Job shops and vehicle-parts makers weld small steel frames by hand, and they can't find enough welders. They need a floor-standing six-axis arc welding robot arm that carries its own wire feeder and torch. It must reach into clamped fixtures from above and from the side. The torch cable must not catch on the work, and a fitter must be able to change it without taking the arm apart. Controller and welding supply stand in cabinets of their own.

We build industrial machines. We have machining, sheet-metal, welding, grinding, painting and assembly shops. Foundries, forges, moulders, extruders, gear makers and the usual drive and bearing suppliers are within reach.

| Need | Target or limit |
|---|---|
| Volume | 500 a year |
| Load at the tool flange, torch included | 10 kg |
| Load moments on axes 4, 5 and 6 | 22, 22 and 9.8 N m |
| Reach from the first axis, flange facing down, torch tip at a 900 mm table | at least 1,550 mm |
| Turn about the first axis | full circle, ±180° |
| Speed, axes 1 to 3; axes 4 to 6 | at least 170°/s; 360°/s |
| Repeatability at the torch tip | ±0.1 mm |
| Width of the arm beside the work, at the wrist | at most 200 mm |
| Mass with feeder and torch | at most 400 kg |
| Floor fixing | within 600 mm square |
| Supply | three-phase 200 V, 2 kVA |
| Welding current | 350 A at 60% duty |
| Torch cable's end fittings | up to 40 mm across |
| Surroundings | 0 to 40 °C, spatter, grinding dust |
| Safety | ISO 10218-1, with hard limits on axes 1 to 3 |
| Cost to make, without cabinets | at most €18,000 |

The designer's answer:

**1. How long the arm must be**

With the flange facing down, the torch tip hangs about 350 mm below the flange, and the flange 200 mm below the wrist centre. Over a 900 mm table the wrist centre is therefore at 1,450 mm. I put the shoulder 150 mm ahead of the swivel axis and 725 mm above the floor. To reach 1,550 mm, the links must span √(1,400² + 725²) = 1,577 mm.

I choose a 760 mm lower arm. The forearm axis lies 200 mm above the elbow, and the wrist centre 970 mm ahead of it. These span 760 + 990 = 1,750 mm, so seams at the limit aren't welded with the elbow straight. The reach becomes 150 + √(1,750² − 725²) = 1,743 mm. Of the shoulder's height, 220 mm is a welded riser. Without it the reach over the table would be 1,623 mm.

**2. Where the torch cable goes**

A cable outside the forearm needs slack for the roll, and that slack catches on clamps. I lead it through the forearm and an open wrist fork, in a 50 mm passage that passes 40 mm fittings. With the flange facing down, the cable still bows out of the fork, its centre line to about 90 mm above the roll axis. The feeder sits behind the elbow, so the torch cable is only about 1.1 m long. The feeder's 5.9 kg costs the shoulder 5.9 × 9.81 × 0.76 = 44 N m.

The price is a roll reducer with an 84 mm bore. The wrist motors' wires share the hole. They lie between a fixed liner of 77 mm bore and a fixed guide tube of 55 mm outside diameter, so they twist ±150° without touching the reducer's fast input.

**3. Where the wrist motors go**

Motors at the elbow would need two more tubes nested round the passage, and bevel gears large enough to clear it. I put both motors in a bay in the fork's root instead. Their 1.25 and 0.65 kg cost the elbow only 12 N m. Toothed belts run outside the cheeks, under covers. The fork is 174 mm wide over them.

**4. What each axis needs and gets**

I budget 42 kg for the lower arm, 48 for elbow and feeder, 21 for the forearm, 5 for the wrist and 10 for the load. At full stretch the shoulder holds (42×0.33 + 48×0.82 + 21×1.3 + 5×1.83 + 10×1.97) × 9.81 ≈ 1,070 N m. The elbow holds (48×0.06 + 21×0.55 + 5×1.07 + 10×1.21) × 9.81 ≈ 310 N m.

| Axis | Holds, N m | Motor × ratio × efficiency, or the gearing's limit | Rated / peak, N m | Speed |
|---|---|---|---|---|
| Swivel | inertia only | 11.5 × 121 × 0.8 | 1,100 / 2,700 | 197°/s |
| Shoulder | 1,070 | same | 1,100 / 2,700 | 190°/s |
| Elbow | 310 | 4.1 × 126 × 0.8 | 400 / 1,000 | 210°/s |
| Roll | 28 | (2.39 × 1.64 − 2 of seal drag) × 50 × 0.67 | 65 / 190 | 410°/s |
| Bend | 26 | 0.64 × 80 × 0.67 | 34 / 56 | 410°/s |
| Twist | 9.8 | gearbox 3.2 × 3.7 × 0.95 | 11 / 18 | 610°/s |

- **Roll and bend.** The load puts 22 N m on each, and the wrist's 5 kg at 0.08 m add 4. The motors' bay, below the roll axis, adds about 2 to the roll.
- **Swivel inertia.** It is about 170 kg m² at full stretch, so, leaving out the motor's own rotor, the peak torque gives 16 rad/s² and full speed in 0.2 s.
- **Motor speed.** The fastest need is the twist: 102 rpm × 55.6 = 5,670 rpm, from a 6,000 rpm motor.
- **Brakes.** The shoulder's holds 19.6 × 121 = 2,370 N m.
- **Balancer.** It would relieve the shoulder, but it would stand in the way of the 105° and 155° swings. I leave it out, so the thin margin stays open: the load must be summed again with weighed parts and cables. Above 1,100 N m, the shoulder needs a stronger motor or lighter castings beyond it.

**5. Which reducers, and what cost decides**

- Swivel and shoulder share one motor, cycloidal reducer and motor plate. The swivel could manage with a smaller motor and slower starts, but 1,000 equal sets a year suit the cost limit better.
- The reducers' own angular contact bearings carry the links, so no separate slewing ring is needed.
- Roll and bend use strain wave units with crossed roller bearings, for low lost motion.
- For the twist, cost chooses a 22 mm planetary gearbox and a 17:63 gear pair. An eccentric cartridge sets the pair's backlash.

**6. A full circle with a hard stop**

A fixed post 12 mm wide, against the turret's 28 mm lug at 196 mm radius, would use up 12° and end the travel at ±174°. I use a dog that swings 27° each way. It lets the lug go a degree or two past 180°, squeezes a urethane pad, then lands on a steel yoke. Peak torque puts 2,700 / 0.196 = 13.8 kN on the lug, about 75 MPa at its root. Shoulder and elbow have two urethane buffers each, and the arm's flanks strike them.

**7. Structure, material and process**

- **Base, turret, lower arm.** These are sand cast, because 500 a year pays for patterns but hardly for dies. The base is plain cast iron. Turret and lower arm are ductile iron, since slender lugs and flanks take the stops' blows there.
- **Elbow to wrist.** These are sand cast in A356 aluminium. Each kilogram 1.3 m out costs the shoulder 13 N m.
- **What casting asks.** Most walls get about 1.5° of draft, cores form the rooms, and mainly seats and joints are milled. The fork's two bores on the bend axis are finished in one set-up.
- **Lower arm.** Its waist is a channel 120 mm wide with 16 mm side walls. At 2,700 N m the walls alone see about 25 MPa.
- **Hub joint.** Eighteen M10 screws of class 12.9, at 45 kN each and friction 0.15, hold about 7.5 kN m against 2.7.
- **Riser, brackets, flat covers.** Laser-cut sheet and plate, folded or welded where needed, with no tooling.
- **Shafts and gears.** Turned steel. Pinion and flange teeth are hobbed and induction hardened.

**8. Current, cables and hoses**

350 A at 60% equals 350 × √0.6 = 271 A steady, or 2.9 A/mm² in a 95 mm² cable. A laminate adapter and bushes insulate torch and feeder from the arm.

The motor harness lies in a folded loop round the base's pedestal, then runs up the lower arm's channel to a junction box on the elbow. The welding cable comes in along an outrigger, then runs round the turret's front and up the lower arm. A grease hose in a groove under the foot brings the swivel's port to the rear, so it can be reached with the robot bolted down.

**Bought parts**

- servo motors with brakes and absolute encoders
- reducers, bearings, seals, belts and mitre gears
- connectors, feeder, torch mount, neck and nozzle

**Order of assembly**

1. Weld and paint the riser.
2. Bolt the swivel reducer under the turret. Lay the harness loop, join base and turret from below, and set both on the riser.
3. Fit swivel and shoulder drives, then the lower arm.
4. Build the elbow with its drives on the bench, and bolt it on.
5. Add forearm tube, fork, wrist body and wrist gearing.
6. Fit the wrist motors and tension the belts. Draw in the wrist wires, then the guide tube.
7. Fit flange, covers, feeder, torch and outer cables. Set the encoder zeros with pins and keys.

**Service**

- The torch cable draws out through the passage. The feeder is first unbolted and slid back, because its outlet reaches 30 mm into the guide tube.
- The three large motors draw out with their input gears, once the arm is propped.
- With the controller on, its 5 V supply keeps the encoder zeros during a battery change. The pack now sits behind the connector plate, with the motors' 200 V wiring, so it must move to a lidded box of its own. Still to be worked out are the box's place, the lead's way through the plate, and a plug that parts inside the box.

**Check against the brief**

| Target | Verdict |
|---|---|
| 500 a year | processes chosen for it: patterns and laser cutting, no dies; shop and assembly hours per arm still to be worked out |
| 10 kg; 22, 22, 9.8 N m | moments met at rated torque; 10 kg at full stretch to be tested, since the shoulder has only 3% in hand on budgeted masses, before the welding cables' weight |
| Reach 1,550 mm | met, 1,743 mm |
| Fixtures from above and the side | the bend's −90° to 135° lets the flange face down or level; access to be tried on real fixtures |
| ±180° | met by the joint; the cables from the floor are to be tested over the full turn |
| 170 and 360°/s | met; slowest are 190 and 410°/s |
| ±0.1 mm | to be tested |
| Wrist 200 mm | met, 174 mm |
| 400 kg | met, 358 kg |
| Floor fixing 600 mm | met, 540 mm |
| 200 V, 2 kVA | voltage met; mean power over a weld cycle to be tested |
| 350 A at 60% | not met yet: rated parts chosen, but the welding cable's loop at the elbow bends too tightly; heating to be tested |
| Torch cable must not catch | not shown, since it bows out of the fork; its sweep past clamps must be worked out over the whole bend and roll |
| Cable change, 40 mm fittings | met, 50 mm passage; the feeder must slide back first |
| 0 to 40 °C, dust, spatter | gaskets and seals fitted; to be tested |
| ISO 10218-1 | not met yet: hard limits on axes 1 to 3 fitted, but not sized for full speed, and a battery change bares the 200 V wiring; other conformity to be tested |
| €18,000 | not costed; shared drives, the planetary gearbox and sheet parts serve it |

**Trade-offs I accept, and faults I don't**

- The long wrist allows the full 10 kg only up to 22 / 98.1 = 0.224 m from the bend axis, 24 mm beyond the flange.
- The planetary gearbox's 10 arcmin becomes 2.7 at the flange. That is about 0.065 mm at the torch tip, much of the repeatability limit.
- Roll, bend and twist have no hard stops; the controller limits them.
- The hard stops are meant for an overrun at teaching speed, but only the swivel's lug has a sum so far; dog, yoke and the other axes' buffers need theirs. After one at full speed, stop pieces and reducer need inspection. ISO 10218-1 wants the arm stopped from full speed with its rated load, so stops and buffers must be resized for that energy, at the swivel ½ × 170 × 3.44² ≈ 1,000 J plus the energy of the motor's own rotor, and tested; they may need more room.
- The welding cable's free loop at the elbow bends to an estimated 45 mm radius, so cable and sleeve are wear parts. Broken strands could overheat and start a fire, so the loop must be lengthened until it keeps the cable maker's radius for constant flexing, though it will stand out further.
- Cut edges on the large castings need deburring by hand.

The model that follows doesn't yet have the resized stops, the longer cable loop or the battery's own box. All three hold up its release.

design.py (build123d, millimetres) builds the pieces and their assembly, and ends with product, the parts list, where each made piece names the folder of its shop programs. Part 1 of 6:

FILE: design.py
"""Six-axis arc welding robot with a hollow forearm, on its riser, with wire feeder and torch."""

import math
from collections import namedtuple
from functools import cache

from build123d import *


# ---------------------------------------------------------------- outlines and patterns
# Features lie along an axis. Across "x" a place is (y, z), across "y" it is (x, z), across "z" it is (x, y).
# An outline is a counter-clockwise ring of circles (u, v, radius) joined by tangents; a hollow corner has a negative radius.
Holes = namedtuple("Holes", "axis mouth end d spots kind", defaults=["through"])  # through, flat, reamed, tapped, tapped through
Seat = namedtuple("Seat", "axis mouth floor d at lead", defaults=[(0, 0), 0])  # a machined bore; lead: its lead-in chamfer
Servo = namedtuple("Servo", "square length pilot circle screw shaft reach flange")
Cycloid = namedtuple("Cycloid", "body flange_d start seat flange face hub gear_hub stem bolts circle screw")
Gear = namedtuple("Gear", "module teeth start end")
Groove = namedtuple("Groove", "d start end")
Stop = namedtuple("Stop", "facing lever")  # the way that the arm's flank faces a degree past its range, and how far along it the buffer sits
Buffer = namedtuple("Buffer", "d height stud length")
PITCH = {3: 0.5, 4: 0.7, 5: 0.8, 6: 1, 8: 1.25, 10: 1.5, 12: 1.75, 16: 2}
CLEAR = {3: 3.4, 4: 4.5, 5: 5.5, 6: 6.6, 8: 9, 10: 11, 16: 18}
CENTRE = [(0, 0)]


def polar(r, angle, at=(0, 0)):
    return at[0] + r * math.cos(math.radians(angle)), at[1] + r * math.sin(math.radians(angle))


def ring(r, count, first=0, at=(0, 0)):
    return [polar(r, first + 360 * k / count, at) for k in range(count)]


def grid(us, vs):
    return [(u, v) for u in us for v in vs]


def shifted(places, at):
    return [(u + at[0], v + at[1], *rest) for u, v, *rest in places]


def oblong(u0, u1, v0, v1, r=0):
    return [(u0 + r, v0 + r, r), (u1 - r, v0 + r, r), (u1 - r, v1 - r, r), (u0 + r, v1 - r, r)]


def square(side, r=0):
    return oblong(-side / 2, side / 2, -side / 2, side / 2, r)


def rounded(*corners):
    """The outline of a polygon whose corners (u, v, radius) are rounded."""
    circles = []
    for k, (u, v, r) in enumerate(corners):
        back, on = ((Vector(*corners[j % len(corners)][:2]) - Vector(u, v)).normalized() for j in (k - 1, k + 1))
        sine = on.cross(back).Z
        centre = Vector(u, v) + (back + on) * (r / abs(sine))
        circles.append((centre.X, centre.Y, math.copysign(r, sine)))
    return circles


# ---------------------------------------------------------------- axes and pose
RISER_H = 220
SHOULDER = (150, 505)  # ahead of the swivel axis, above the foot
ARM_LENGTH = 760
ELBOW_RISE = 200
FOREARM_LENGTH, WRIST_LENGTH = 970, 200
PASSAGE = 50  # for the torch cable
POSE = {"swivel": 23, "shoulder": -21, "elbow": 28, "roll": 0, "bend": 92, "twist": 0}  # from home; forward and down count positive
TRAVEL = {"swivel": (-180, 180), "shoulder": (-105, 155), "elbow": (-160, 86), "roll": (-150, 150), "bend": (-90, 135), "twist": (-210, 210)}
DRAFT = 1.5
EDGE_BREAK = 0.5  # on cut edges that a hand meets
FIT = 0.04  # comes off every pilot and spigot
K5_GRIP, M5_GRIP = 0.004, 0.005  # k5 and m5 fits, on the radius of a bearing journal
N7 = 0.01  # comes off the bore for a pressed outer ring

# ---------------------------------------------------------------- motors and reducers: z = 0 is the motor's flange face
MAIN_MOTOR = Servo(130, 200, 110, 145, 8, 24, 48, 12)
ELBOW_MOTOR = Servo(100, 185, 95, 115, 6, 19, 36, 10)
ROLL_MOTOR = Servo(80, 129, 70, 90, 6, 19, 35, 9)
BEND_MOTOR = Servo(60, 102, 50, 70, 5, 14, 22, 7)
TWIST_MOTOR = Servo(40, 103, 30, 46, 4, 8, 22, 7)
MAIN_REDUCER = Cycloid(186, 221, 28, 46, 20, 106, 160, 40, 26, 16, 204, 10)
ELBOW_REDUCER = Cycloid(130, 159, 18, 34, 18, 82, 110, 32, 20, 16, 144, 6)
MAIN_CLUSTERS = [polar(r, middle + off) for middle in (30, 150, 270) for r, off in ((68, -24), (68, -8), (68, 8), (68, 24), (50, -11), (50, 11))]
ELBOW_CLUSTERS = [polar(44, middle + off) for middle in (0, 120, 240) for off in (-30, -10, 10, 30)]
MAIN_CARRIER_TAPS = Holes("z", MAIN_REDUCER.face, MAIN_REDUCER.face - 21, 10, MAIN_CLUSTERS, "tapped")
ELBOW_CARRIER_TAPS = Holes("z", ELBOW_REDUCER.face, ELBOW_REDUCER.face - 14, 8, ELBOW_CLUSTERS, "tapped")
PLATE_D, PLATE_T, PLATE_SPIGOT, PLATE_END = 184, 12, 130, 18
PLATE_BORES = [(MAIN_MOTOR.pilot, 5), (55, 15), (44, PLATE_END)]  # pilot, seal, way through: diameter and depth
PLATE_SCREW_R, PLATE_SCREW_ANGLES, SWIVEL_SPIN = 80, (-66, -24, 114, 156), 135
PLATE_HOLES = Holes("z", 0, PLATE_T, CLEAR[8], [polar(PLATE_SCREW_R, a) for a in PLATE_SCREW_ANGLES])
VENT_ANGLE, VENT = 24, 6  # opened while grease is pumped in
PLATE_VENT = PLATE_HOLES._replace(spots=[polar(PLATE_SCREW_R, VENT_ANGLE)])
GLAND_DEPTH = 0.8  # of an O-ring's cord
REDUCER_CORD, PLATE_CORD, FINE_CORD, CARRIER_RING = 3, 2, 1.5, 32
PLATE_GROOVE = Groove(PLATE_SPIGOT - 2 * GLAND_DEPTH * PLATE_CORD, 13.35, 16)
PLATE_TAPS = Holes("z", 0, PLATE_T, 8, ring(MAIN_MOTOR.circle / 2, 4, 45), "tapped through")

# ---------------------------------------------------------------- riser
FLOOR_PLATE, FLOOR_T, FLOOR_VENT = square(540, 22), 15, 340
ANCHOR_HOLES = Holes("z", FLOOR_T, 0, 22, grid((-249, 249), (-249, 249)))
TOP_PLATE, TOP_T, TOP_VENT = square(412, 28), 20, 160
FOOT_BOLTS = grid((-167.5, 167.5), (-167.5, 167.5))
RISER_TAPS = Holes("z", TOP_T, 0, 16, FOOT_BOLTS, "tapped through")
SIDE_T, SIDE_LEAN, SIDE_FOOT, WELD_GAP = 8, 8, 214, 0.2
SIDE_H = (RISER_H - TOP_T - FLOOR_T - SIDE_T * math.sin(math.radians(SIDE_LEAN))) / math.cos(math.radians(SIDE_LEAN))
SIDE_HEAD = SIDE_FOOT - SIDE_H * math.sin(math.radians(SIDE_LEAN))
SIDE_PLATE = [(WELD_GAP - SIDE_FOOT, 0, 0), (SIDE_FOOT + SIDE_T, 0, 0), (SIDE_HEAD + SIDE_T, SIDE_H, 0), (WELD_GAP - SIDE_HEAD, SIDE_H, 0)]

# ---------------------------------------------------------------- base: z = 0 is the underside of the foot
FOOT, FOOT_T = square(378, 20), 22
DRUM_R, DRUM_TOP, DRUM_WALL, BASE_FLOOR = 186, 169, 10, 16
SWIVEL_FACE = 248  # of the motor's flange
PEDESTAL_R, PEDESTAL_TOP = 92, 146
PEDESTAL_SEAT = Seat("z", PEDESTAL_TOP, SWIVEL_FACE - MAIN_REDUCER.face, MAIN_REDUCER.hub, lead=0.8)
HUB_GRIP = 22
PEDESTAL_HOLES = Holes("z", PEDESTAL_SEAT.floor, PEDESTAL_SEAT.floor - HUB_GRIP, CLEAR[10], [(u, -v) for u, v in MAIN_CLUSTERS])
PEDESTAL_SPOTS = Holes("z", PEDESTAL_HOLES.end - 2, PEDESTAL_HOLES.end, 17, PEDESTAL_HOLES.spots, "flat")
PEDESTAL_DRAIN = Holes("z", PEDESTAL_SPOTS.mouth, PEDESTAL_SEAT.floor, 10, CENTRE, "tapped through")
FOOT_HOLES = Holes("z", FOOT_T, 0, CLEAR[16], FOOT_BOLTS)
FOOT_SPOTS = Holes("z", FOOT_T, FOOT_T - 2, 34, FOOT_BOLTS, "flat")
FOOT_PINS = Holes("z", FOOT_T, 0, 12, grid((-132, 132), (168,)), "reamed through")
GREASE_Z, GREASE_LUG_X, GREASE_WAY = 11, (-284, -262), oblong(-200, -70, -8, 8, 3)  # a hose in a groove under the foot brings the swivel's grease port out at the rear
GREASE_PORT = Holes("x", *GREASE_LUG_X, 10, [(0, GREASE_Z)], "tapped through")
BOX_REAR, BOX_HALF, BOX_TOP = -290, 143, 147
BOX_ROOM = oblong(-126, 126, 37, 133, 10)
BOX_PAD, BOX_PAD_TOP = oblong(-286, -206, -139, 139, 5), 150
BOX_TAPS = Holes("x", BOX_REAR, BOX_REAR + 10, 5, grid((-132, -45, 45, 132), (30, 139)), "tapped")
DATUM_FACE, DATUM_HALF, DATUM_Z = 196, 34, (6, 40)
DATUM_TAPS = Holes("x", DATUM_FACE, DATUM_FACE - 14, 6, grid((-20, 20), (24,)), "tapped")
BASE_DRAINS = Holes("z", BASE_FLOOR, 0, 6.6, ring(150, 6, 30))
LOOP_R, TRUNK_D, CONDUIT_D, LEAD_CLAMP_D = 150, 30, 29, 12  # the harness loop round the pedestal; the clamps' bores
GROMMET_BORE, GROMMET_D = 9.5, 16  # the wrist motors' plugs pass the holes before the slit grommets go in
CLAMP_EAR = 9  # from a cable clamp's bore to its screw
BASE_CLAMP_ANGLE, TURRET_CLAMP_ANGLE = 222, 292
BASE_CLAMP_TAP = Holes("z", BASE_FLOOR, 0, 6, [polar(LOOP_R - TRUNK_D / 2 - CLAMP_EAR, BASE_CLAMP_ANGLE)], "tapped through")
DOG_PIVOT, DOG_T, DOG_BORE, DOG_LIFT = (-252, 0), 15, 16, 2  # the swinging stop of the swivel
DOG_HUB_R, DOG_LENGTH, DOG_NOSE_R, DOG_SWING = 15, 59, 6, 27
DOG_TAP = Holes("z", BOX_PAD_TOP, 133, 10, [DOG_PIVOT], "tapped through")
YOKE, YOKE_PAD_D, YOKE_PAD_LEVER, YOKE_PAD_GIVE = oblong(-33, 44, -72, 72, 8), 16, 34, 2.5  # the dog squeezes a pad, then lands on the yoke's steel
DOG_FLANK = DOG_SWING + math.degrees(math.acos((DOG_HUB_R - DOG_NOSE_R) / DOG_LENGTH))
YOKE_PADS = [polar(YOKE_PAD_LEVER, way * (DOG_FLANK - 90), polar(DOG_HUB_R + YOKE_PAD_D / 2, way * DOG_FLANK)) for way in (-1, 1)]
YOKE_HOLES = Holes("z", DOG_T, 0, CLEAR[10], grid((-18, 16), (-58, 58)))
YOKE_TAPS = DOG_TAP._replace(spots=shifted(YOKE_HOLES.spots, DOG_PIVOT))
ZERO_PIN, SWIVEL_ZERO_AT = 6, [(0, 161)]  # at each axis' zero a pin, key or gauge enters both links
BASE_ZERO = Holes("x", DRUM_R - 3, DRUM_R - DRUM_WALL - 3, ZERO_PIN, SWIVEL_ZERO_AT, "reamed through")
GUARD_X, GUARD_HALF, GUARD_FOOT, GUARD_TOP, GUARD_T = (-270, -210), 119, 139, 235, 3
GUARD_TAPS = Holes("z", BOX_PAD_TOP, BOX_PAD_TOP - 11, 5, grid((-256, -224), (-131, 131)), "tapped")
PANEL, PANEL_T, GASKET_T = oblong(-140, 140, 23, 146, 6), 5, 1
PANEL_IN = BOX_REAR - GASKET_T
PANEL_OUT = PANEL_IN - PANEL_T
SOCKETS, SOCKET_CUT = [(66, 109), (66, 60)], oblong(-43, 43, -17.5, 17.5, 3)  # size 16B bulkhead housings, their levers turned away from each other
SOCKET_SCREWS = grid((-51.5, 51.5), (-16, 16))
SOCKET_TAPS = Holes("x", PANEL_OUT, PANEL_IN, 4, [s for at in SOCKETS for s in shifted(SOCKET_SCREWS, at)], "tapped through")
PANEL_ROUND_SOCKET, PANEL_UNIONS = (-24, 108), [(-12, 58), (-38, 58)]
ROUND_SOCKET_D, UNION_D = 20, 12
ROUND_SOCKET_SCREWS = grid((-10, 10), (-10, 10))  # M23 flange socket
PANEL_ROUND_TAPS = Holes("x", PANEL_OUT, PANEL_IN, 3, shifted(ROUND_SOCKET_SCREWS, PANEL_ROUND_SOCKET), "tapped through")
PANEL_UNION_HOLES = Holes("x", PANEL_OUT, PANEL_IN, UNION_D + 0.5, PANEL_UNIONS)
BOARD_SIZE, BOARD_T, BOARD_AT, STANDOFF_H, STANDOFF_D = (64, 44), 1.6, (-88, 64), 10, 4.2
BOARD_HOLES = Holes("z", BOARD_T, 0, 3.2, grid((-27, 27), (-17, 17)))
STANDOFF_HOLES = Holes("x", PANEL_OUT, PANEL_IN, STANDOFF_D, shifted(BOARD_HOLES.spots, BOARD_AT))
BATTERY_AT, BATTERY_EARS = (-86, 110), grid((-31, 31), (0,))
BATTERY_TAPS = Holes("x", PANEL_IN, PANEL_OUT, 3, shifted(BATTERY_EARS, BATTERY_AT), "tapped through")
EARTH_TAP = Holes("x", PANEL_IN, PANEL_OUT, 5, [(-2, 82)], "tapped through")
FRAME_EARTH_TAP = Holes("x", -DRUM_R, DRUM_WALL + 2 - DRUM_R, 5, [(0, 104)], "tapped through")

# ---------------------------------------------------------------- turret: same origin as the base
RIM_R, RIM_AT, RIM_Z = 208, (-20, 0), (172, 186)
DECK_TOP = 226
LUG_X, LUG_HALF, LUG_Z, LUG_ROOT_R = (186, 206), 14, 154, 4  # the swivel's stop lug, under the turret's nose
LUG, TURRET_NOSE = oblong(*LUG_X, -LUG_HALF, LUG_HALF, 7), oblong(170, 212, -22, 22, 4)
TURRET_ZERO = BASE_ZERO._replace(mouth=LUG_X[1], end=LUG_X[0])
CHEEK_Y, HOUSING_R = (-106, -50), 130
BOWL_TOP, WELL_R, WELL_NECK = 335, 96, 69
TURRET_SECTIONS = {  # height: right rear, right front, left front, left rear
    215: [(-88, -85, 20), (108, -85, 20), (62, 14, 98), (-72, 57, 55)],
    300: [(-72, -85, 20), (162, -85, 20), (70, 18, 94), (-72, 57, 55)],
    400: [(-32, -85, 20), (214, -85, 20), (108, 6, 96), (-50, 57, 55)],
    545: [(50, -85, 20), (250, -85, 20), (160, 0, 96), (54, 57, 55)],
}
TURRET_HOLLOW = {242: [(70, -76, 14), (110, -76, 14), (66, 14, 79)], 312: [(80, -76, 14), (150, -76, 14), (74, 14, 78)], 372: [(90, -76, 14), (180, -76, 14), (92, 8, 78)]}
TURRET_WALL, DECK_RIBS = 14, (0, 90, 202, TURRET_CLAMP_ANGLE)  # the ribs feed the rim in the mould, and the first backs the stop lug
TURRET_SWEEP = rounded((CHEEK_Y[1] - 2, BOWL_TOP, 105), (200, BOWL_TOP, 0), (200, 560, 0), (CHEEK_Y[1] - 2, 560, 0))
SHOULDER_FACE = -44  # of the motor's flange
SWIVEL_SEATS = [Seat("z", RIM_Z[0], SWIVEL_FACE - MAIN_REDUCER.seat, 224), Seat("z", SWIVEL_FACE - MAIN_REDUCER.seat, SWIVEL_FACE - 26, MAIN_REDUCER.body, lead=1)]
SWIVEL_PLATE_SEATS = [Seat("z", SWIVEL_FACE - PLATE_T + 3, SWIVEL_FACE - PLATE_T, 187), Seat("z", SWIVEL_FACE - PLATE_T, SWIVEL_SEATS[1].floor, PLATE_SPIGOT, lead=0.8)]
SWIVEL_TAPS = Holes("z", SWIVEL_SEATS[0].floor, SWIVEL_SEATS[0].floor + 18, 10, ring(MAIN_REDUCER.circle / 2, MAIN_REDUCER.bolts), "tapped")
SWIVEL_PLATE_TAPS = Holes("z", SWIVEL_PLATE_SEATS[1].mouth, SWIVEL_PLATE_SEATS[1].floor, 8, [polar(PLATE_SCREW_R, SWIVEL_SPIN - a) for a in PLATE_SCREW_ANGLES], "tapped through")
SHOULDER_SEATS = [Seat("y", CHEEK_Y[0], SHOULDER_FACE - MAIN_REDUCER.seat, 224, SHOULDER), Seat("y", SHOULDER_FACE - MAIN_REDUCER.seat, SHOULDER_FACE - 26, MAIN_REDUCER.body, SHOULDER, 1)]
SHOULDER_PLATE_SEATS = [Seat("y", CHEEK_Y[1] + 4, SHOULDER_FACE - PLATE_T, 196, SHOULDER), Seat("y", SHOULDER_FACE - PLATE_T, SHOULDER_SEATS[1].floor, PLATE_SPIGOT, SHOULDER, 0.8)]
SHOULDER_TAPS = Holes("y", SHOULDER_SEATS[0].floor, SHOULDER_SEATS[0].floor + 18, 10, ring(MAIN_REDUCER.circle / 2, MAIN_REDUCER.bolts, at=SHOULDER), "tapped")
SHOULDER_PLATE_TAPS = Holes("y", SHOULDER_PLATE_SEATS[1].mouth, SHOULDER_PLATE_SEATS[1].floor, 8, shifted(PLATE_HOLES.spots, SHOULDER), "tapped through")
SWIVEL_VENT = SWIVEL_PLATE_TAPS._replace(d=VENT, spots=[polar(PLATE_SCREW_R, SWIVEL_SPIN - VENT_ANGLE)])
SHOULDER_VENT = SHOULDER_PLATE_TAPS._replace(d=VENT, spots=[polar(PLATE_SCREW_R, 180 + VENT_ANGLE, SHOULDER)])
TRUNK_HOLE, BRANCH_HOLE = polar(143, 260), (-30, 292)
CHEEK_CLAMP_TAP, CHEEK_CLAMP_ANGLE = Holes("y", -137, -125, 6, [(26, 286)], "tapped"), 143
BOWL_CLAMP_TAP = Holes("z", BOWL_TOP, BOWL_TOP - 10, 4, [(-107, 22)], "tapped")
EYE_TAPS = Holes("z", 364, 346, 10, grid((-98,), (-88, 88)), "tapped")
EYE_SPOTS = Holes("z", EYE_TAPS.mouth + 2, EYE_TAPS.mouth, 26, EYE_TAPS.spots, "flat")
TURRET_CLAMP_TAP = Holes("z", RIM_Z[0], RIM_Z[0] + 12, 6, [polar(LOOP_R - TRUNK_D / 2 - CLAMP_EAR, TURRET_CLAMP_ANGLE)], "tapped")
SHIELD_Y, SHIELD_T, SHIELD_REAR, SHIELD_RETURN = -168, 3, -76, -112  # the turret's cable cover
SHIELD_Z = (DECK_TOP + 4, 305)
SHIELD_EDGE = [(86, SHIELD_Z[0], 3), (86, 292, 10), (62, 324, 4), (8, 262, 24), (-36, 300, 24), (22, 366, 4), (-12, 388, 6), (-62, SHIELD_Z[1], 0)]
SHIELD_TAPS = Holes("y", SHIELD_Y, SHIELD_Y + 12, 6, [(72, 244), (72, 270), (-58, 244), (0, 368)], "tapped")
OUTRIGGER_FOOT, OUTRIGGER_FOOT_Y, OUTRIGGER_FOOT_T = oblong(-88, 42, 240, 330, 4), 116, 5
OUTRIGGER_X, OUTRIGGER_Y, OUTRIGGER_TOP, OUTRIGGER_LEG, OUTRIGGER_T = (-580, 36), OUTRIGGER_FOOT_Y + OUTRIGGER_FOOT_T, 305, 40, 4
OUTRIGGER_PADS = [oblong(-92, 42, 296, 330, 6), oblong(-86, -58, DECK_TOP - 8, 300, 6), oblong(14, 42, DECK_TOP - 8, 300, 6)]
OUTRIGGER_TAPS = Holes("y", OUTRIGGER_FOOT_Y, OUTRIGGER_FOOT_Y - 14, 8, grid((-72, 26), (252, 318)), "tapped")
KEY_W, KEY_Z, KEY_Y, KEY_TOP = 8, (133, 161), (-104, -82), 656
ARM_KEY_SLOT = oblong(-KEY_W / 2, KEY_W / 2, *KEY_Z, 3.5)
KEY_SLOT = shifted(ARM_KEY_SLOT, SHOULDER)
KEY_BLOCK_TAP = Holes("z", KEY_TOP, KEY_TOP - 10, 4, [(SHOULDER[0] + 16, sum(KEY_Y) / 2)], "tapped")
RIM_PLUG_SPOT = Holes("z", KEY_TOP - 20, 612, 18, [(SHOULDER[0] + 52, -72)], "flat")
RIM_PLUG_TAP = Holes("z", RIM_PLUG_SPOT.end, RIM_PLUG_SPOT.end - 12, 10, RIM_PLUG_SPOT.spots, "tapped")
RIM_HOLES = Holes("z", RIM_Z[1], RIM_Z[0], 6.6, [polar(RIM_R - 10, a, RIM_AT) for a in (76, 150, 210, 284)])
SHOULDER_BUFFER, SHOULDER_BUFFER_Y, SHOULDER_FLANK = Buffer(30, 12, 8, 12), -150, 117.5  # cast lugs back the buffers, which the arm's flanks strike squarely
SHOULDER_STOPS, LUG_DEPTH, LUG_STOCK = [Stop(215.8, 120), Stop(262.3, -120)], 36, 2
SHOULDER_LUG_FACE = SHOULDER_FLANK + SHOULDER_BUFFER.height

# ---------------------------------------------------------------- lower arm: origin on the shoulder axis, z along the arm
ARM_TOP = (0, ARM_LENGTH)
ARM_OUTLINE = [(0, 0, 118), (378, 235, -300), (378, 620, -300), (*ARM_TOP, 88), (-242, 590, -200), (-242, 240, -200)]
ARM_PARTING, ARM_FLOOR, ARM_OUT, ARM_IN, ARM_WALL = -169, -175, -250, -145, 16
ARM_PROFILE = rounded((ARM_FLOOR, -140, 0), (-112, -140, 0), (-112, 125, 60), (ARM_IN, 205, 100), (ARM_IN, 565, 100), (-79, 675, 50), (-79, 870, 0), (-136, 870, 0), (-136, 765, 80), (ARM_OUT, 555, 60), (ARM_OUT, 155, 50), (ARM_FLOOR, 25, 80))
ARM_CHANNEL = [(0, -8, 104), (378, 235, -300 - ARM_WALL), (52, 760, 10), (-60, 760, 10), (-242, 590, -200 - ARM_WALL), (-242, 240, -200 - ARM_WALL)]
LOWER_HUB_R, LOWER_HUB_Y, UPPER_HUB_R, UPPER_HUB_Y = 122, (-109, -171), 93, (-75, -140)
UPPER_POCKET, UPPER_POCKET_FLOOR = [(-42, 714, 16), (46, 714, 16), (*ARM_TOP, 77)], -123
ARM_POCKETS = [oblong(4, 32, 225, 272, 9), oblong(4, 32, 420, 467, 9), oblong(-22, 10, 520, 570, 10), oblong(26, 58, 520, 570, 10), oblong(-24, 10, 588, 652, 10), oblong(26, 58, 588, 652, 10)]
ARM_NOTCHES = [oblong(x - 20, x + 20, z - 15, z + 15, 7) for x, z in grid((-44, 80), (195, 500))]
LOWER_HUB_SEATS = [Seat("y", LOWER_HUB_Y[0], -123, 226), Seat("y", -123, -146, 192), Seat("y", -146, SHOULDER_FACE - MAIN_REDUCER.face, MAIN_REDUCER.hub, lead=0.8)]
LOWER_HUB_SPOT = Seat("y", ARM_FLOOR, LOWER_HUB_SEATS[2].floor - HUB_GRIP, 162)
LOWER_HUB_HOLES = Holes("y", LOWER_HUB_SEATS[2].floor, LOWER_HUB_SPOT.floor, CLEAR[10], MAIN_CLUSTERS)
ELBOW_FACE, UPPER_GRIP = -20, 18
UPPER_HUB_SEATS = [Seat("y", UPPER_HUB_Y[0], -81, 164, ARM_TOP), Seat("y", -81, -98, 136, ARM_TOP), Seat("y", -98, ELBOW_FACE - ELBOW_REDUCER.face, ELBOW_REDUCER.hub, ARM_TOP, 0.8)]
UPPER_HUB_SPOT = Seat("y", UPPER_POCKET_FLOOR, UPPER_HUB_SEATS[2].floor - UPPER_GRIP, 108, ARM_TOP)
UPPER_HUB_HOLES = Holes("y", UPPER_HUB_SEATS[2].floor, UPPER_HUB_SPOT.floor, CLEAR[8], shifted(ELBOW_CLUSTERS, ARM_TOP))
ARM_GREASE_TAPS = [Holes("y", holes.end, holes.mouth, 10, [at], "tapped through") for holes, at in ((LOWER_HUB_HOLES, (0, 0)), (UPPER_HUB_HOLES, ARM_TOP))]
ARM_KEY_Y = LOWER_HUB_Y[0] - 1, LOWER_HUB_Y[0] - 11
ARM_KEY_TAP = Holes("y", *ARM_KEY_Y, 4, [(0, KEY_Z[1] + 7)], "tapped")
ELBOW_ZERO_ANGLE, ELBOW_MARK_ANGLE, HUB_EAR_Y = 141, 76, (UPPER_HUB_Y[1] + 1, UPPER_HUB_Y[1] + 14)
ELBOW_ZERO_AT = polar(UPPER_HUB_R + 6, ELBOW_ZERO_ANGLE)
ARM_ZERO = Holes("y", *HUB_EAR_Y[::-1], ZERO_PIN, shifted([ELBOW_ZERO_AT], ARM_TOP), "reamed through")
MARK_PLATE, MARK_T, MARK_Y = oblong(-12, 18, -11, 11, 2), 2, UPPER_HUB_Y[1]
MARK_TAP = Holes("y", MARK_Y, MARK_Y + 9, 4, [polar(UPPER_HUB_R - 5, ELBOW_MARK_ANGLE, ARM_TOP)], "tapped")
CONDUIT_X = 10
ARM_CLAMP_TAPS = Holes("y", ARM_FLOOR + 1, ARM_FLOOR + 13, 6, grid((CONDUIT_X + CONDUIT_D / 2 + CLAMP_EAR,), (290, 490)), "tapped")
ARM_DRAINS = Holes("y", ARM_FLOOR, -112, 6.6, grid((-7, 41), (188, 330, 620)))
ARM_COVER, ARM_COVER_T = rounded((-47, 170, 4), (82, 170, 4), (76, 235, 100), (76, 535, 4), (-40, 535, 4), (-40, 225, 100)), 2
ARM_COVER_TAPS = Holes("y", ARM_OUT, ARM_OUT + 9, 4, grid((-33, 69), (240, 380, 524)), "tapped")
TIE_X, TIE_LEVELS = 50, (205, 508)
TIE_SLOTS = [oblong(x - 2, x + 2, z - 6, z + 6, 1.5) for x, z in grid((TIE_X - 7, TIE_X + 7), TIE_LEVELS)]

# ---------------------------------------------------------------- elbow housing: origin on the elbow axis, x along the forearm
ROLL_AXIS = (0, ELBOW_RISE)
NECK_Y = (-72, 45)
NECK = [(0, 0, 96), (154, 58, 42), (176, 160, 20), (108, 160, 16), (76, 110, -16), (-156, 80, 14), (-166, -22, -62)]
BARREL_R, BARREL_X = 108, (85, 200)
WHEEL_TEETH, DRIVER_TEETH, ROLL_BELT_W, ROLL_CENTRES = 72, 44, 15, 118  # a dry belt stage, HTD 530-5M
BULGE_ANGLE = -35
BULGE_AXIS = polar(ROLL_CENTRES, BULGE_ANGLE, ROLL_AXIS)
BULGE_R, BULGE_FRONT = 60, 140
JUNCTION_FRONT = {-40: 194, -108: 198, -135: 218, -185: 216}  # y: the junction box's front
JUNCTION_REAR, JUNCTION_OUT, JUNCTION_TOP, JUNCTION_WALL = 89, -185, 292, 8
JUNCTION_ROOM = {-104: 198, -111: 198, -138: 216, JUNCTION_OUT + JUNCTION_WALL: 216}  # y: its room ends one wall short of this
JUNCTION_MOUTH = rounded((146, 108, 5), (146, 274, 8), (104, 274, 8), (104, 158, 20))
JUNCTION_COVER, JUNCTION_COVER_T = rounded((142, 90, 5), (162, 112, 8), (162, 289, 5), (90, 289, 5), (90, 152, 26)), 2
JUNCTION_TAPS = Holes("y", JUNCTION_OUT, JUNCTION_OUT + JUNCTION_WALL, 4, [(154, 122), (154, 200), (154, 276)], "tapped through")
JUNCTION_REAR_TAPS = Holes("y", JUNCTION_OUT, JUNCTION_OUT + 9, 4, [(97, 281), (97, 170)], "tapped")
GLAND_AT, GLAND_WAY, GLAND_D = (117, -151, 121), (0.8, 0.17, 0.58), 42
LEAD_HOLE = Holes("x", JUNCTION_REAR, JUNCTION_REAR + JUNCTION_WALL, GROMMET_D, [(-119, 200), (-119, 226)])
FEEDER_SOCKET_AT = (-142, 254)
FEEDER_SOCKET_HOLE = LEAD_HOLE._replace(d=ROUND_SOCKET_D, spots=[FEEDER_SOCKET_AT])
FEEDER_SOCKET_TAPS = LEAD_HOLE._replace(d=3, spots=shifted(ROUND_SOCKET_SCREWS, FEEDER_SOCKET_AT), kind="tapped through")
ELBOW_UNION_TAPS = LEAD_HOLE._replace(d=UNION_D, spots=[(-163, 224), (-140, 224)], kind="tapped through")
ELBOW_SEATS = [Seat("y", NECK_Y[0], ELBOW_FACE - ELBOW_REDUCER.seat, 162), Seat("y", ELBOW_FACE - ELBOW_REDUCER.seat, ELBOW_FACE - 16, ELBOW_REDUCER.body, lead=1)]
ELBOW_TAPS = Holes("y", ELBOW_SEATS[0].floor, ELBOW_SEATS[0].floor + 14, 6, ring(ELBOW_REDUCER.circle / 2, ELBOW_REDUCER.bolts), "tapped")
ELBOW_MOTOR_SEATS = [Seat("y", ELBOW_FACE + 3, ELBOW_FACE, 142), Seat("y", ELBOW_FACE, ELBOW_FACE - 5, ELBOW_MOTOR.pilot, lead=0.5), Seat("y", ELBOW_FACE - 5, ELBOW_FACE - 14, 47, lead=0.5), Seat("y", ELBOW_FACE - 14, ELBOW_SEATS[1].floor, 36)]
ELBOW_MOTOR_TAPS = Holes("y", ELBOW_FACE, ELBOW_SEATS[1].floor, 6, ring(ELBOW_MOTOR.circle / 2, 4, 45), "tapped through")
ELBOW_VENT = ELBOW_MOTOR_TAPS._replace(d=VENT, spots=[(59, 0)])
ELBOW_BUFFER, ELBOW_BUFFER_Y, ELBOW_FLANK = Buffer(25, 10, 6, 10), -107, 86.5  # one cast lug backs both buffers
ELBOW_STOPS, ELBOW_LUG_FACE, ELBOW_LUG_END = [Stop(41, 55), Stop(82.4, -75)], ELBOW_FLANK + ELBOW_BUFFER.height, -121
ELBOW_ZERO = Holes("y", NECK_Y[0], NECK_Y[0] + 7, ZERO_PIN, [ELBOW_ZERO_AT], "reamed")
FEEDER_PAD, FEEDER_PAD_ROOT, FEEDER_PAD_TOP = oblong(-152, -40, -58, 31, 8), 85, 99
FEEDER_PAD_TAPS = Holes("z", FEEDER_PAD_TOP, FEEDER_PAD_TOP - 14, 8, grid((-138, -80), (-40, 14)), "tapped")
CROWN, CROWN_ROOT, CROWN_TOP = oblong(128, 190, -52, 58, 8), 270, 316
CROWN_TAPS = Holes("z", CROWN_TOP, CROWN_TOP - 12, 6, grid((142, 170), (-28, 34)), "tapped")
CROWN_HOLES = Holes("x", 112, BARREL_X[1], 6.6, grid((-42, 48), (307,)))  # they hold it on the mill
ROLL_ZERO_Y = 20
CROWN_ZERO = Holes("z", CROWN_TOP, CROWN_TOP - 8, ZERO_PIN, [(180, ROLL_ZERO_Y)], "reamed")
ROLL_SPIGOT, ROLL_FLANGE_D, ROLL_FLANGE_T, ROLL_OUT_D, ROLL_BORE = 170, 208, 12, 176, 84  # hollow strain wave unit
ROLL_FACE, GENERATOR_FACE, GENERATOR_D = 216, 107, 104
ROLL_SEAT = Seat("x", BARREL_X[1], 184, ROLL_SPIGOT, ROLL_AXIS, 1)
ROLL_TAPS = Holes("x", BARREL_X[1], BARREL_X[1] - 15, 6, ring(97, 12, 15, ROLL_AXIS), "tapped")
ROLL_OUT_TAPS = Holes("x", ROLL_FACE, ROLL_FACE - 15, 6, [s for k, s in enumerate(ring(81, 12)) if k not in (2, 4)], "tapped")
GENERATOR_TAPS = Holes("x", GENERATOR_FACE, GENERATOR_FACE + 9, 4, ring(47, 6), "tapped")
WHEEL_WEB, WHEEL_W, WHEEL_RIM, DRIVER_HUB = 12, 17, 2, (36, 29)  # the hub's diameter and end
BULGE_PLUG_TAP = Holes("x", BULGE_FRONT, 114, 10, [polar(14, BULGE_ANGLE, BULGE_AXIS)], "tapped through")  # to look at the belt
BELT_COVER, BELT_COVER_T = [(*ROLL_AXIS, 98), (25, 71, -33), (*BULGE_AXIS, BULGE_R - 1)], 10
BELT_COVER_OUT = BARREL_X[0] - BELT_COVER_T
BELT_CASE_TAPS = Holes("x", BARREL_X[0], BARREL_X[0] + 12, 5, [polar(90, a, ROLL_AXIS) for a in (20, 70, 125, 200, 240, 275)] + [polar(54, BULGE_ANGLE, BULGE_AXIS)], "tapped")
BELT_CASE_DOWELS = Holes("x", BARREL_X[0], BARREL_X[0] + 8, 5, [polar(90, a, ROLL_AXIS) for a in (42, 222)], "reamed")
LINER_D, LINER_BORE, LINER_FLANGE, LINER_END = 81, 77, (104, 3), 214
LINER_SEAT, DRIVER_WAY = Seat("x", BELT_COVER_OUT, BARREL_X[0], LINER_D, ROLL_AXIS, 0.5), 80
LINER_TAPS = Holes("x", BELT_COVER_OUT, BARREL_X[0], 4, ring(47, 3, 0, ROLL_AXIS), "tapped through")
ROLL_SLED = rounded((-40, -41, 4), (-20, -55, 4), (20, -55, 4), (40, -41, 4), (40, 41, 4), (20, 55, 4), (-20, 55, 4), (-40, 41, 4))
ROLL_SLED_T, ROLL_SLED_SCREWS = 8, grid((-12, 12), (-48, 48))
ROLL_SLED_TAPS = LINER_TAPS._replace(d=5, spots=[polar(v, BULGE_ANGLE + 90, polar(u, BULGE_ANGLE, BULGE_AXIS)) for u, v in ROLL_SLED_SCREWS])
ROLL_MOTOR_TAPS = Holes("z", 0, ROLL_SLED_T, ROLL_MOTOR.screw, ring(ROLL_MOTOR.circle / 2, 4, 45), "tapped through")
CAP_R, CAP_DEPTH, CAP_WALL, CAP_HUB = 75, 32, 4, (50, 10)  # the hub's radius and thickness
CAP_TAPS = LINER_TAPS._replace(spots=ring(CAP_R - 7, 3, 0, ROLL_AXIS))
NECK_CLAMP_TAP = Holes("z", 94, 85, 4, [(28, -28)], "tapped")

# ---------------------------------------------------------------- forearm: origin on the roll axis above the elbow
TUBE, TUBE_WALL, TUBE_END, TUBE_FLANGE = rounded((-29, -72, 12), (29, -72, 12), (61, -14, 12), (52, 67, 12), (-52, 67, 12), (-61, -14, 12)), 6, 495, 12
TUBE_SEATS = [Seat("x", ROLL_FACE, ROLL_FACE + 4, 100, lead=0.5), Seat("x", TUBE_END, TUBE_END - 4.5, 64, lead=0.5)]
TUBE_WAY = Seat("x", TUBE_SEATS[1].floor, TUBE_END - 16, 57)  # for the guide tube; the shoulder round it keeps the guide bush in the fork
TUBE_TAPS = Holes("x", TUBE_END, TUBE_WAY.floor, 6, grid((-22, 22), (52,)) + grid((-39, 39), (18,)) + grid((-27, 27), (-45,)), "tapped through")
TUBE_BOSSES = grid((-54, 54), (8,))  # at the joint with the fork
TUBE_DOWEL = Holes("x", TUBE_END, TUBE_END - 8, 5, [(0, 52)], "reamed")
WRIST_LEAD_HOLE = Holes("x", TUBE_END, TUBE_WAY.floor, 22, [(0, -48)])
TUBE_ZERO = Holes("z", ROLL_OUT_D / 2 - 1, ROLL_OUT_D / 2 - 10, ZERO_PIN, [(ROLL_FACE + TUBE_FLANGE / 2, ROLL_ZERO_Y)], "reamed")
TUBE_SPARE_TAPS = Holes("z", 71, 61, 6, grid((345, 440), (0,)), "tapped through")
GUIDE_D, GUIDE_X = 55, (45, 548)  # it stands still with the elbow, so the wrist's leads lie between two fixed walls
GUIDE_END_PLAY = 2  # to the fork, which rolls round it
COLLAR_R, COLLAR_FRONT = 70, 548
BEND_AXIS = (FOREARM_LENGTH, 0)
FORK_IN, FORK_THIN, FORK_OUT = 50, 57, 66  # a cheek's inner face, its parting, and its outer face
FORK_RELIEF = 58  # the right cheek's inner face at its tip, which clears the wrist's hub as cast
LEFT, RIGHT = 1, -1
CHEEKS = {side: [(556, -46, 48), (650, 306, 400), (*BEND_AXIS, r), (640, 402, -400)] for side, r in ((LEFT, 56), (RIGHT, 49))}
COVER_SCREW_X, COVER_SCREW_IN = (612, 717, 813, 913), 7
COVER_IN, COVER_OUT, COVER_WALL, COVER_LIP = FORK_OUT + GASKET_T, 87, 4, 7
GUSSET = rounded((500, -24, 4), (800, -24, 4), (800, 22, 4), (556, 44, 80), (500, 24, 6))
BAY_REAR, BAY_FRONT, BAY_NOSE = 513, 704, 712  # the wrist motors' bay
BAY = rounded((TUBE_END + 1, -68, 6), (538, -92, 30), (BAY_NOSE, -92, 12), (BAY_NOSE, -13, 12), (628, -13, 10), (604, -26, 20), (TUBE_END + 1, -26, 3))
BAY_ROOM = rounded((BAY_REAR, -70, 6), (542, -86, 20), (BAY_FRONT, -86, 6), (BAY_FRONT, -18, 6), (630, -18, 6), (606, -32, 20), (BAY_REAR, -32, 3))
LID, LID_Z, LID_T, LID_MOUTH = oblong(539, 695, -62, 62, 8), -96, 1.5, oblong(545, 688, -44, 44, 10)
LID_TAPS = Holes("z", LID_Z, LID_Z + 9, 4, grid((558, 620, 682), (-55, 55)), "tapped")
WRIST_SERVOS, WRIST_MOTORS = {LEFT: BEND_MOTOR, RIGHT: TWIST_MOTOR}, {LEFT: (669, -50), RIGHT: (574, -54)}
SLEDS = {LEFT: rounded((-56, -22, 7), (-32, -30.5, 7), (31, -30.5, 7), (50, -7, 7), (50, 7, 7), (31, 30.5, 7), (-32, 30.5, 7), (-56, 22, 7)),
         RIGHT: rounded((-43, -7, 7), (-23, -25, 7), (45, -25, 7), (45, 25, 7), (-23, 25, 7), (-43, 7, 7))}
SLED_T, SLED_Y, SLED_PLAY = 5, 59, 2
SLED_SCREWS = {LEFT: [(-46, -14), (-46, 14), (41, 0)], RIGHT: [(-33, 0), (35, -15), (35, 15)]}
SLED_POCKETS = {side: [(u + math.copysign(SLED_PLAY, u), v, r + 0.5) for u, v, r in sled] for side, sled in SLEDS.items()}
SLED_WINDOWS = {LEFT: oblong(-39, 34, -31.5, 31.5, 4), RIGHT: oblong(-24, 29, -21.5, 21.5, 4)}
BEND_SEATS = [Seat("y", FORK_OUT, 59, 85, BEND_AXIS), Seat("y", 59, FORK_IN, 66, BEND_AXIS, 0.5)]
BEND_TAPS = Holes("y", BEND_SEATS[1].mouth, FORK_IN, 3, ring(37.5, 12, 15, BEND_AXIS), "tapped through")
SUPPORT_SEAT = Seat("y", -FORK_OUT, -FORK_RELIEF, 47, BEND_AXIS, 0.5)  # no shoulder: the ring floats, and the reducer's bearing places the wrist
BEND_ZERO_AT, WRIST_ZERO_PIN = [(0, 33)], 4
FORK_ZERO = Holes("y", -FORK_OUT, -FORK_RELIEF, WRIST_ZERO_PIN, shifted(BEND_ZERO_AT, BEND_AXIS), "reamed through")
COLLAR_TAPS = Holes("z", COLLAR_R + 4, COLLAR_R - 6, 6, grid((510, 536), (0,)), "tapped")
FORK_EARS = {LEFT: polar(58, 45, BEND_AXIS), RIGHT: polar(56, -84, BEND_AXIS)}
EAR_TAPS = {side: Holes("y", side * FORK_OUT, side * FORK_THIN, 4, [at], "tapped through") for side, at in FORK_EARS.items()}
BELT_PITCH, BELT_W, BELT_BACK, CORD_RISE = 5, 9, 1.6, 0.57  # HTD 5M
PULLEY_TEETH, PULLEY_W, PULLEY_Y, PULLEY_RIM = 20, 12, 69.5, 1.2
GROOVE_R, GROOVE_DEPTH, TIP_R, TIP_SPREAD = 1.6, 2.2, 0.5, 2.12  # its groove; the spread is from the groove's middle to the centre of a tip radius
FLAT_DEPTH = 0.5
SHAFT_FLAT = TWIST_MOTOR.shaft / 2 - FLAT_DEPTH

# ---------------------------------------------------------------- wrist: origin on the bend axis, x toward the flange
WRIST_LEFT, WRIST_RIGHT, WRIST_HUB_R, WRIST_HUB_OUT = (26, 37), (-24, -55), 42, -56
WRIST_CORE = (-28, 29)  # where the cores between the arms meet the mould
HEAD_R, HEAD_X = 52, (125, 182)
HEAD_FACETS = rounded((-58, -16, 6), (-30, -30, 6), (53, -12, 6), (53, 26, 6), (32, 58, 6), (-30, 58, 6), (-58, 26, 6))
HEAD_SPARE_TAPS = Holes("y", 53, 44, 4, grid((141,), (2, 15)), "tapped")
BEND_OUT_TAPS = Holes("y", WRIST_LEFT[1], WRIST_LEFT[1] + 8, 5, ring(13.5, 6), "tapped")
BEND_SPOTS = Holes("y", WRIST_LEFT[0], WRIST_LEFT[0] + 5, 9.5, BEND_OUT_TAPS.spots, "flat")
BEND_PILOT = Holes("y", WRIST_LEFT[1], WRIST_LEFT[1] - 4, 14, CENTRE, "reamed")
HUB_SEAT = Seat("y", WRIST_HUB_OUT, WRIST_RIGHT[0], 38, lead=0.5)
FLANGE_GEAR, TWIST_PINION, MITRE = Gear(1, 63, 134, 146), Gear(1, 17, 133, 147), Gear(1, 20, 6.5, 10)
TWIST_LINE = (-FLANGE_GEAR.module * (FLANGE_GEAR.teeth + TWIST_PINION.teeth) / 2, 0)
BACKLASH, MITRE_BACKLASH = 0.005, 0.08  # off each tooth, as set
GEARBOX_D, GEARBOX_X, STUB_D, MITRE_PIN, PINION_PIN, PINION_BEARINGS = 22, (23, 83), 6, 13, 94, (85, 116)
CARTRIDGE_D, CARTRIDGE_X, ECCENTRIC = 25, (22, PINION_BEARINGS[1] + 6), 0.3  # turning it sets the pinion's backlash
CARTRIDGE_FLAT, CARTRIDGE_FLAT_X = 9, (100, 112)
CARTRIDGE_SEAT = Seat("x", -WRIST_HUB_R, CARTRIDGE_X[1] - 0.6, CARTRIDGE_D, (TWIST_LINE[0], -ECCENTRIC))
CARTRIDGE_FLOOR = Holes("x", -WRIST_HUB_R, CARTRIDGE_X[1], CARTRIDGE_D - 0.25, [CARTRIDGE_SEAT.at], "flat")
PINION_BORE = Holes("x", CARTRIDGE_X[1], TWIST_PINION.end + 3, 20, [TWIST_LINE], "flat")
SETTING_SPOTS = Holes("z", -37.5, -24, CLEAR[6], grid((sum(CARTRIDGE_FLAT_X) / 2,), (TWIST_LINE[0] - 5, TWIST_LINE[0] + 5)), "flat")
SETTING_TAPS = Holes("z", SETTING_SPOTS.end, -CARTRIDGE_FLAT - ECCENTRIC, 6, SETTING_SPOTS.spots, "tapped through")  # two screws rock the flat, then lock each other
GEAR_GREASE_TAP = Holes("y", -60, -33, 6, [(156, 0)], "tapped through")
MITRE_GREASE_TAP = Holes("z", -WRIST_HUB_R, 1 - HUB_SEAT.d / 2, 6, [(0, -38)], "tapped through")
WRIST_ZERO = Holes("y", WRIST_HUB_OUT, WRIST_HUB_OUT + 6, WRIST_ZERO_PIN, BEND_ZERO_AT, "reamed")
HEAD_ZERO = Holes("z", 63, 55, WRIST_ZERO_PIN, [(171, 0)], "reamed")  # its gauge sits on the flange's pilot and dowel hole
BRIDGE_TAPS = Holes("y", WRIST_LEFT[1] - 1, WRIST_LEFT[1] - 10, 4, grid((38, 50), (38,)), "tapped")
FLANGE_BEARING = (172, 180)
HEAD_SEATS = [Seat("x", HEAD_X[1], FLANGE_BEARING[0], 86, lead=0.5), Seat("x", FLANGE_BEARING[0], 162, 80), Seat("x", 162, 131, 68), Seat("x", 131, HEAD_X[0] - 1, 55.2, lead=0.5)]
HEAD_TAPS = Holes("x", HEAD_X[1], HEAD_X[1] - 7, 3, ring(47.5, 6, 30), "tapped")
NOSE_END, NOSE_GRIP, NOSE_NIP = 196, 8, 0.3  # the cap stands off the head, so that its spigot clamps the bearing
FLANGE_PILOT, FLANGE_SEAT, FLANGE_LAND = 62, 70, 75
FLANGE_TAPS = Holes("z", WRIST_LENGTH, WRIST_LENGTH - 8, 4, ring(28, 8), "tapped")
FLANGE_DOWEL = Holes("z", WRIST_LENGTH, WRIST_LENGTH - 6, 4, [polar(28, 22.5)], "reamed")

SLEEVE_Z, SLEEVE_COLLAR, CROSS_BEARING = (47, 69), (-WRIST_HUB_OUT, 58.5), (61, 68)  # outward from the middle plane
HUB_PLUG_Z, TIP_BEARING = (-WRIST_RIGHT[0], 29), (25.5, 29)

# ---------------------------------------------------------------- feeder and torch: the torch's z = 0 is the flange face
BRACKET_X, BRACKET_Y, BRACKET_TOP, BRACKET_T = (-262, -14), (-72, 46), 157, 4
BRACKET_WINDOW = oblong(-212, -165, 120, 145, 4)
CUFF_D, CUFF_TAP = 15, Holes("z", FEEDER_PAD_TOP + BRACKET_T, FEEDER_PAD_TOP, 6, [(-226, -28)], "tapped through")  # the clamp that takes the welding cable's pull
FEEDER_BOLTS = {RIGHT: grid((-134, -49), (142,)), LEFT: grid((-134, -84), (142,))}  # the left ones lie behind the roll motor
BUSH_D, BUSH_HOLE, BUSH_COLLAR = 12, 12.3, 3
BRACKET_SLOTS = [[(x - 10, 120, 4), (x - 6, 128, 4)] for x, _ in FEEDER_BOLTS[RIGHT]]
FEEDER_INLET, FEEDER_OUTLET, FEEDER_STUD, FEEDER_GAS = (-254, -10, 224), 75, (-208, -20, 276), (-166, -10, 197)
MOUNT_D, ADAPTER_T, MOUNT_END, MOUNT_STUB = 75, 14, 122, -88
ADAPTER_SPOTS = Holes("z", ADAPTER_T, 5, 8, FLANGE_TAPS.spots[::2], "flat")
ADAPTER_TAPS = Holes("z", ADAPTER_T, 0, 5, ring(27, 4, 45), "tapped through")
ADAPTER_DOWELS = Holes("z", ADAPTER_T, 0, FLANGE_DOWEL.d, [(way * u, way * v) for u, v in FLANGE_DOWEL.spots for way in (1, -1)], "reamed through")  # to the flange, to the mount
# The current passes from the mount's core through a cone into the neck's inner tube; housing, holder and jacket are insulated from it.
# Dowels clock adapter, mount and holder, and a key clocks the neck.
HOLDER_END, HOLDER_SHANK, HOLDER_R, HOLDER_FLATS = 188, (32, 102), 22, (41, 148)  # the shank's diameter and start; the flats' width and end
HOLDER_DOWEL = Holes("z", MOUNT_END, MOUNT_END + 6, 3, [(19, 0)], "reamed")
FERRULE_D, FERRULE_Z, NECK_KEY, GLAND_THREAD = 22, (108, 174), (4, 13), Groove(28, 173, HOLDER_END)  # the key's width, and its top from the axis
NECK_D, NECK_LAYERS, NECK_KNEE, NECK_R, NECK_BEND, NECK_TAIL = 18, (16, 14, 6.5), 236, 70, 45, 30  # the bores of jacket, insulation and inner tube
NECK_CONE = [(5.5, 78), (5.5, 88), (NECK_LAYERS[1] / 2, 94)]
HOLDER_TAP = Holes("x", -HOLDER_R, 1 - FERRULE_D / 2, 6, [(0, 140)], "tapped through")
NOZZLE_END = 60  # from the neck's end

# ---------------------------------------------------------------- where each link stands
BASE = Pos(0, 0, RISER_H)
TURRET = BASE * Rot(0, 0, POSE["swivel"])
ARM = TURRET * Pos(SHOULDER[0], 0, SHOULDER[1]) * Rot(0, POSE["shoulder"], 0)
ELBOW = ARM * Pos(0, 0, ARM_LENGTH) * Rot(0, POSE["elbow"], 0)
FOREARM = ELBOW * Pos(0, 0, ELBOW_RISE)
WRIST = FOREARM * Pos(FOREARM_LENGTH, 0, 0) * Rot(0, POSE["bend"], 0)
FLANGE = WRIST * Rot(0, 90, 0)
TORCH = FLANGE * Pos(0, 0, WRIST_LENGTH)
NECK_END = TORCH * Pos(NECK_R, 0, NECK_KNEE) * Rot(0, NECK_BEND, 0) * Pos(-NECK_R, 0, NECK_TAIL)


# ================================================================ features
CUT = Mode.SUBTRACT


def spot(axis, at, level):
    return Vector({"x": (level, at[0], at[1]), "y": (at[0], level, at[1]), "z": (at[0], at[1], level)}[axis])


def along(axis, way=1):
    return spot(axis, (0, 0), way)


def plane(axis, level):
    return {"x": Plane.YZ.offset(level), "y": Plane.XZ.offset(-level), "z": Plane.XY.offset(level)}[axis]


def sense(start, end):
    return 1 if end > start else -1


def tangents(outline, inset=0):
    """For each circle of an outline: the start, middle and end of its arc, and the end of the straight that follows."""
    circles = [(u, v, r - inset) for u, v, r in outline]
    pairs = list(zip(circles, circles[1:] + circles[:1]))
    normals = [math.degrees(math.atan2(b[1] - a[1], b[0] - a[0]) - math.acos((a[2] - b[2]) / math.dist(a[:2], b[:2]))) for a, b in pairs]
    runs = []
    for k, (a, b) in enumerate(pairs):
        sweep = (normals[k] - normals[k - 1]) % 360 - (360 if a[2] < 0 else 0)
        runs.append([polar(a[2], normals[k - 1] + sweep * share, a) for share in (0, 0.5, 1)] + [polar(b[2], normals[k], b)])
    return runs


def sketch(axis, level, outline, inset=0):
    with BuildSketch(plane(axis, level)) as drawn:
        if len(outline) == 1:
            with Locations(outline[0][:2]):
                Circle(outline[0][2] - inset)
        else:
            with BuildLine():
                for start, middle, end, following in tangents(outline, inset):
                    if math.dist(start, end) > 1e-6:
                        ThreePointArc(start, middle, end)
                    if math.dist(end, following) > 1e-6:
                        Line(end, following)
            make_face()
    return drawn.sketch.face()


def pad(axis, outline, start, end, mode=Mode.ADD, inset=0):
    extrude(sketch(axis, start, outline, inset), abs(end - start), dir=along(axis, sense(start, end)), mode=mode)


def disc(axis, d, start, end, spots=CENTRE, mode=Mode.ADD):
    extrude([sketch(axis, start, [(*at, d / 2)]) for at in spots], abs(end - start), dir=along(axis, sense(start, end)), mode=mode)


def revolved(axis, profile, spots):
    """Revolves a profile of (radius, level) corners about each spot; a third number rounds that corner."""
    corners = [(*corner, 0)[:3] for corner in profile]
    if sum(a[0] * b[1] - a[1] * b[0] for a, b in zip(corners, corners[1:] + corners[:1])) < 0:
        corners.reverse()
    with BuildPart() as turned:
        revolve(sketch("y", 0, rounded(*corners)), Axis.Z)
    upright = {"x": Rot(0, 90, 0), "y": Rot(-90, 0, 0), "z": Rot(0, 0, 0)}[axis]
    return [Pos(spot(axis, at, 0)) * upright * turned.part.solid() for at in spots]


def turn(axis, profile, spots=CENTRE, mode=Mode.ADD):
    add(revolved(axis, profile, spots), mode=mode)


def edges_at(part, axis, level):
    return [edge for edge in part.edges() if all(abs((edge @ share).dot(along(axis)) - level) < 1e-4 for share in (0, 0.4, 1))]


def break_edges(part, axis, *levels):
    """Chamfers the outer rim of the flat face at each level."""
    faces = [face for face in part.faces().filter_by(plane(axis, 0)) if any(abs(face.center().dot(along(axis)) - level) < 1e-4 for level in levels)]
    chamfer([edge for face in faces for edge in face.outer_wire().edges()], EDGE_BREAK)


def boss(axis, outline, root, top, edge=0, mode=Mode.ADD, inset=0, draft=DRAFT):
    """A cast boss or pocket: it narrows by the draft from root to top, where its edge is rounded."""
    with BuildPart() as drafted:
        loft([sketch(axis, root, outline, inset), sketch(axis, top, outline, inset + abs(top - root) * math.tan(math.radians(draft)))], ruled=True)
        if edge:
            fillet(edges_at(drafted, axis, top), edge)
    add(drafted.part, mode=mode)


def slab(axis, outline, start, end, edge, mode=Mode.ADD, inset=0):
    """A pad with the edges of both its faces rounded."""
    with BuildPart() as soft:
        pad(axis, outline, start, end, inset=inset)
        fillet(edges_at(soft, axis, start) + edges_at(soft, axis, end), edge)
    add(soft.part, mode=mode)


def parted(axis, outline, parting, ends, edges=(0, 0), **words):
    """A cast wall that is widest at a parting, and drafted to both of its ends."""
    for end, edge in zip(ends, edges):
        boss(axis, outline, parting, end, edge, **words)


def tap_drill(d):
    return d - PITCH[d]


def pilot_hole(holes):
    """The drill's size, and how far it runs on, under a blind thread or a reamed hole."""
    return (tap_drill(holes.d), 2 * PITCH[holes.d]) if holes.kind == "tapped" else (holes.d - (0.25 if holes.d > 10 else 0.1), 1)
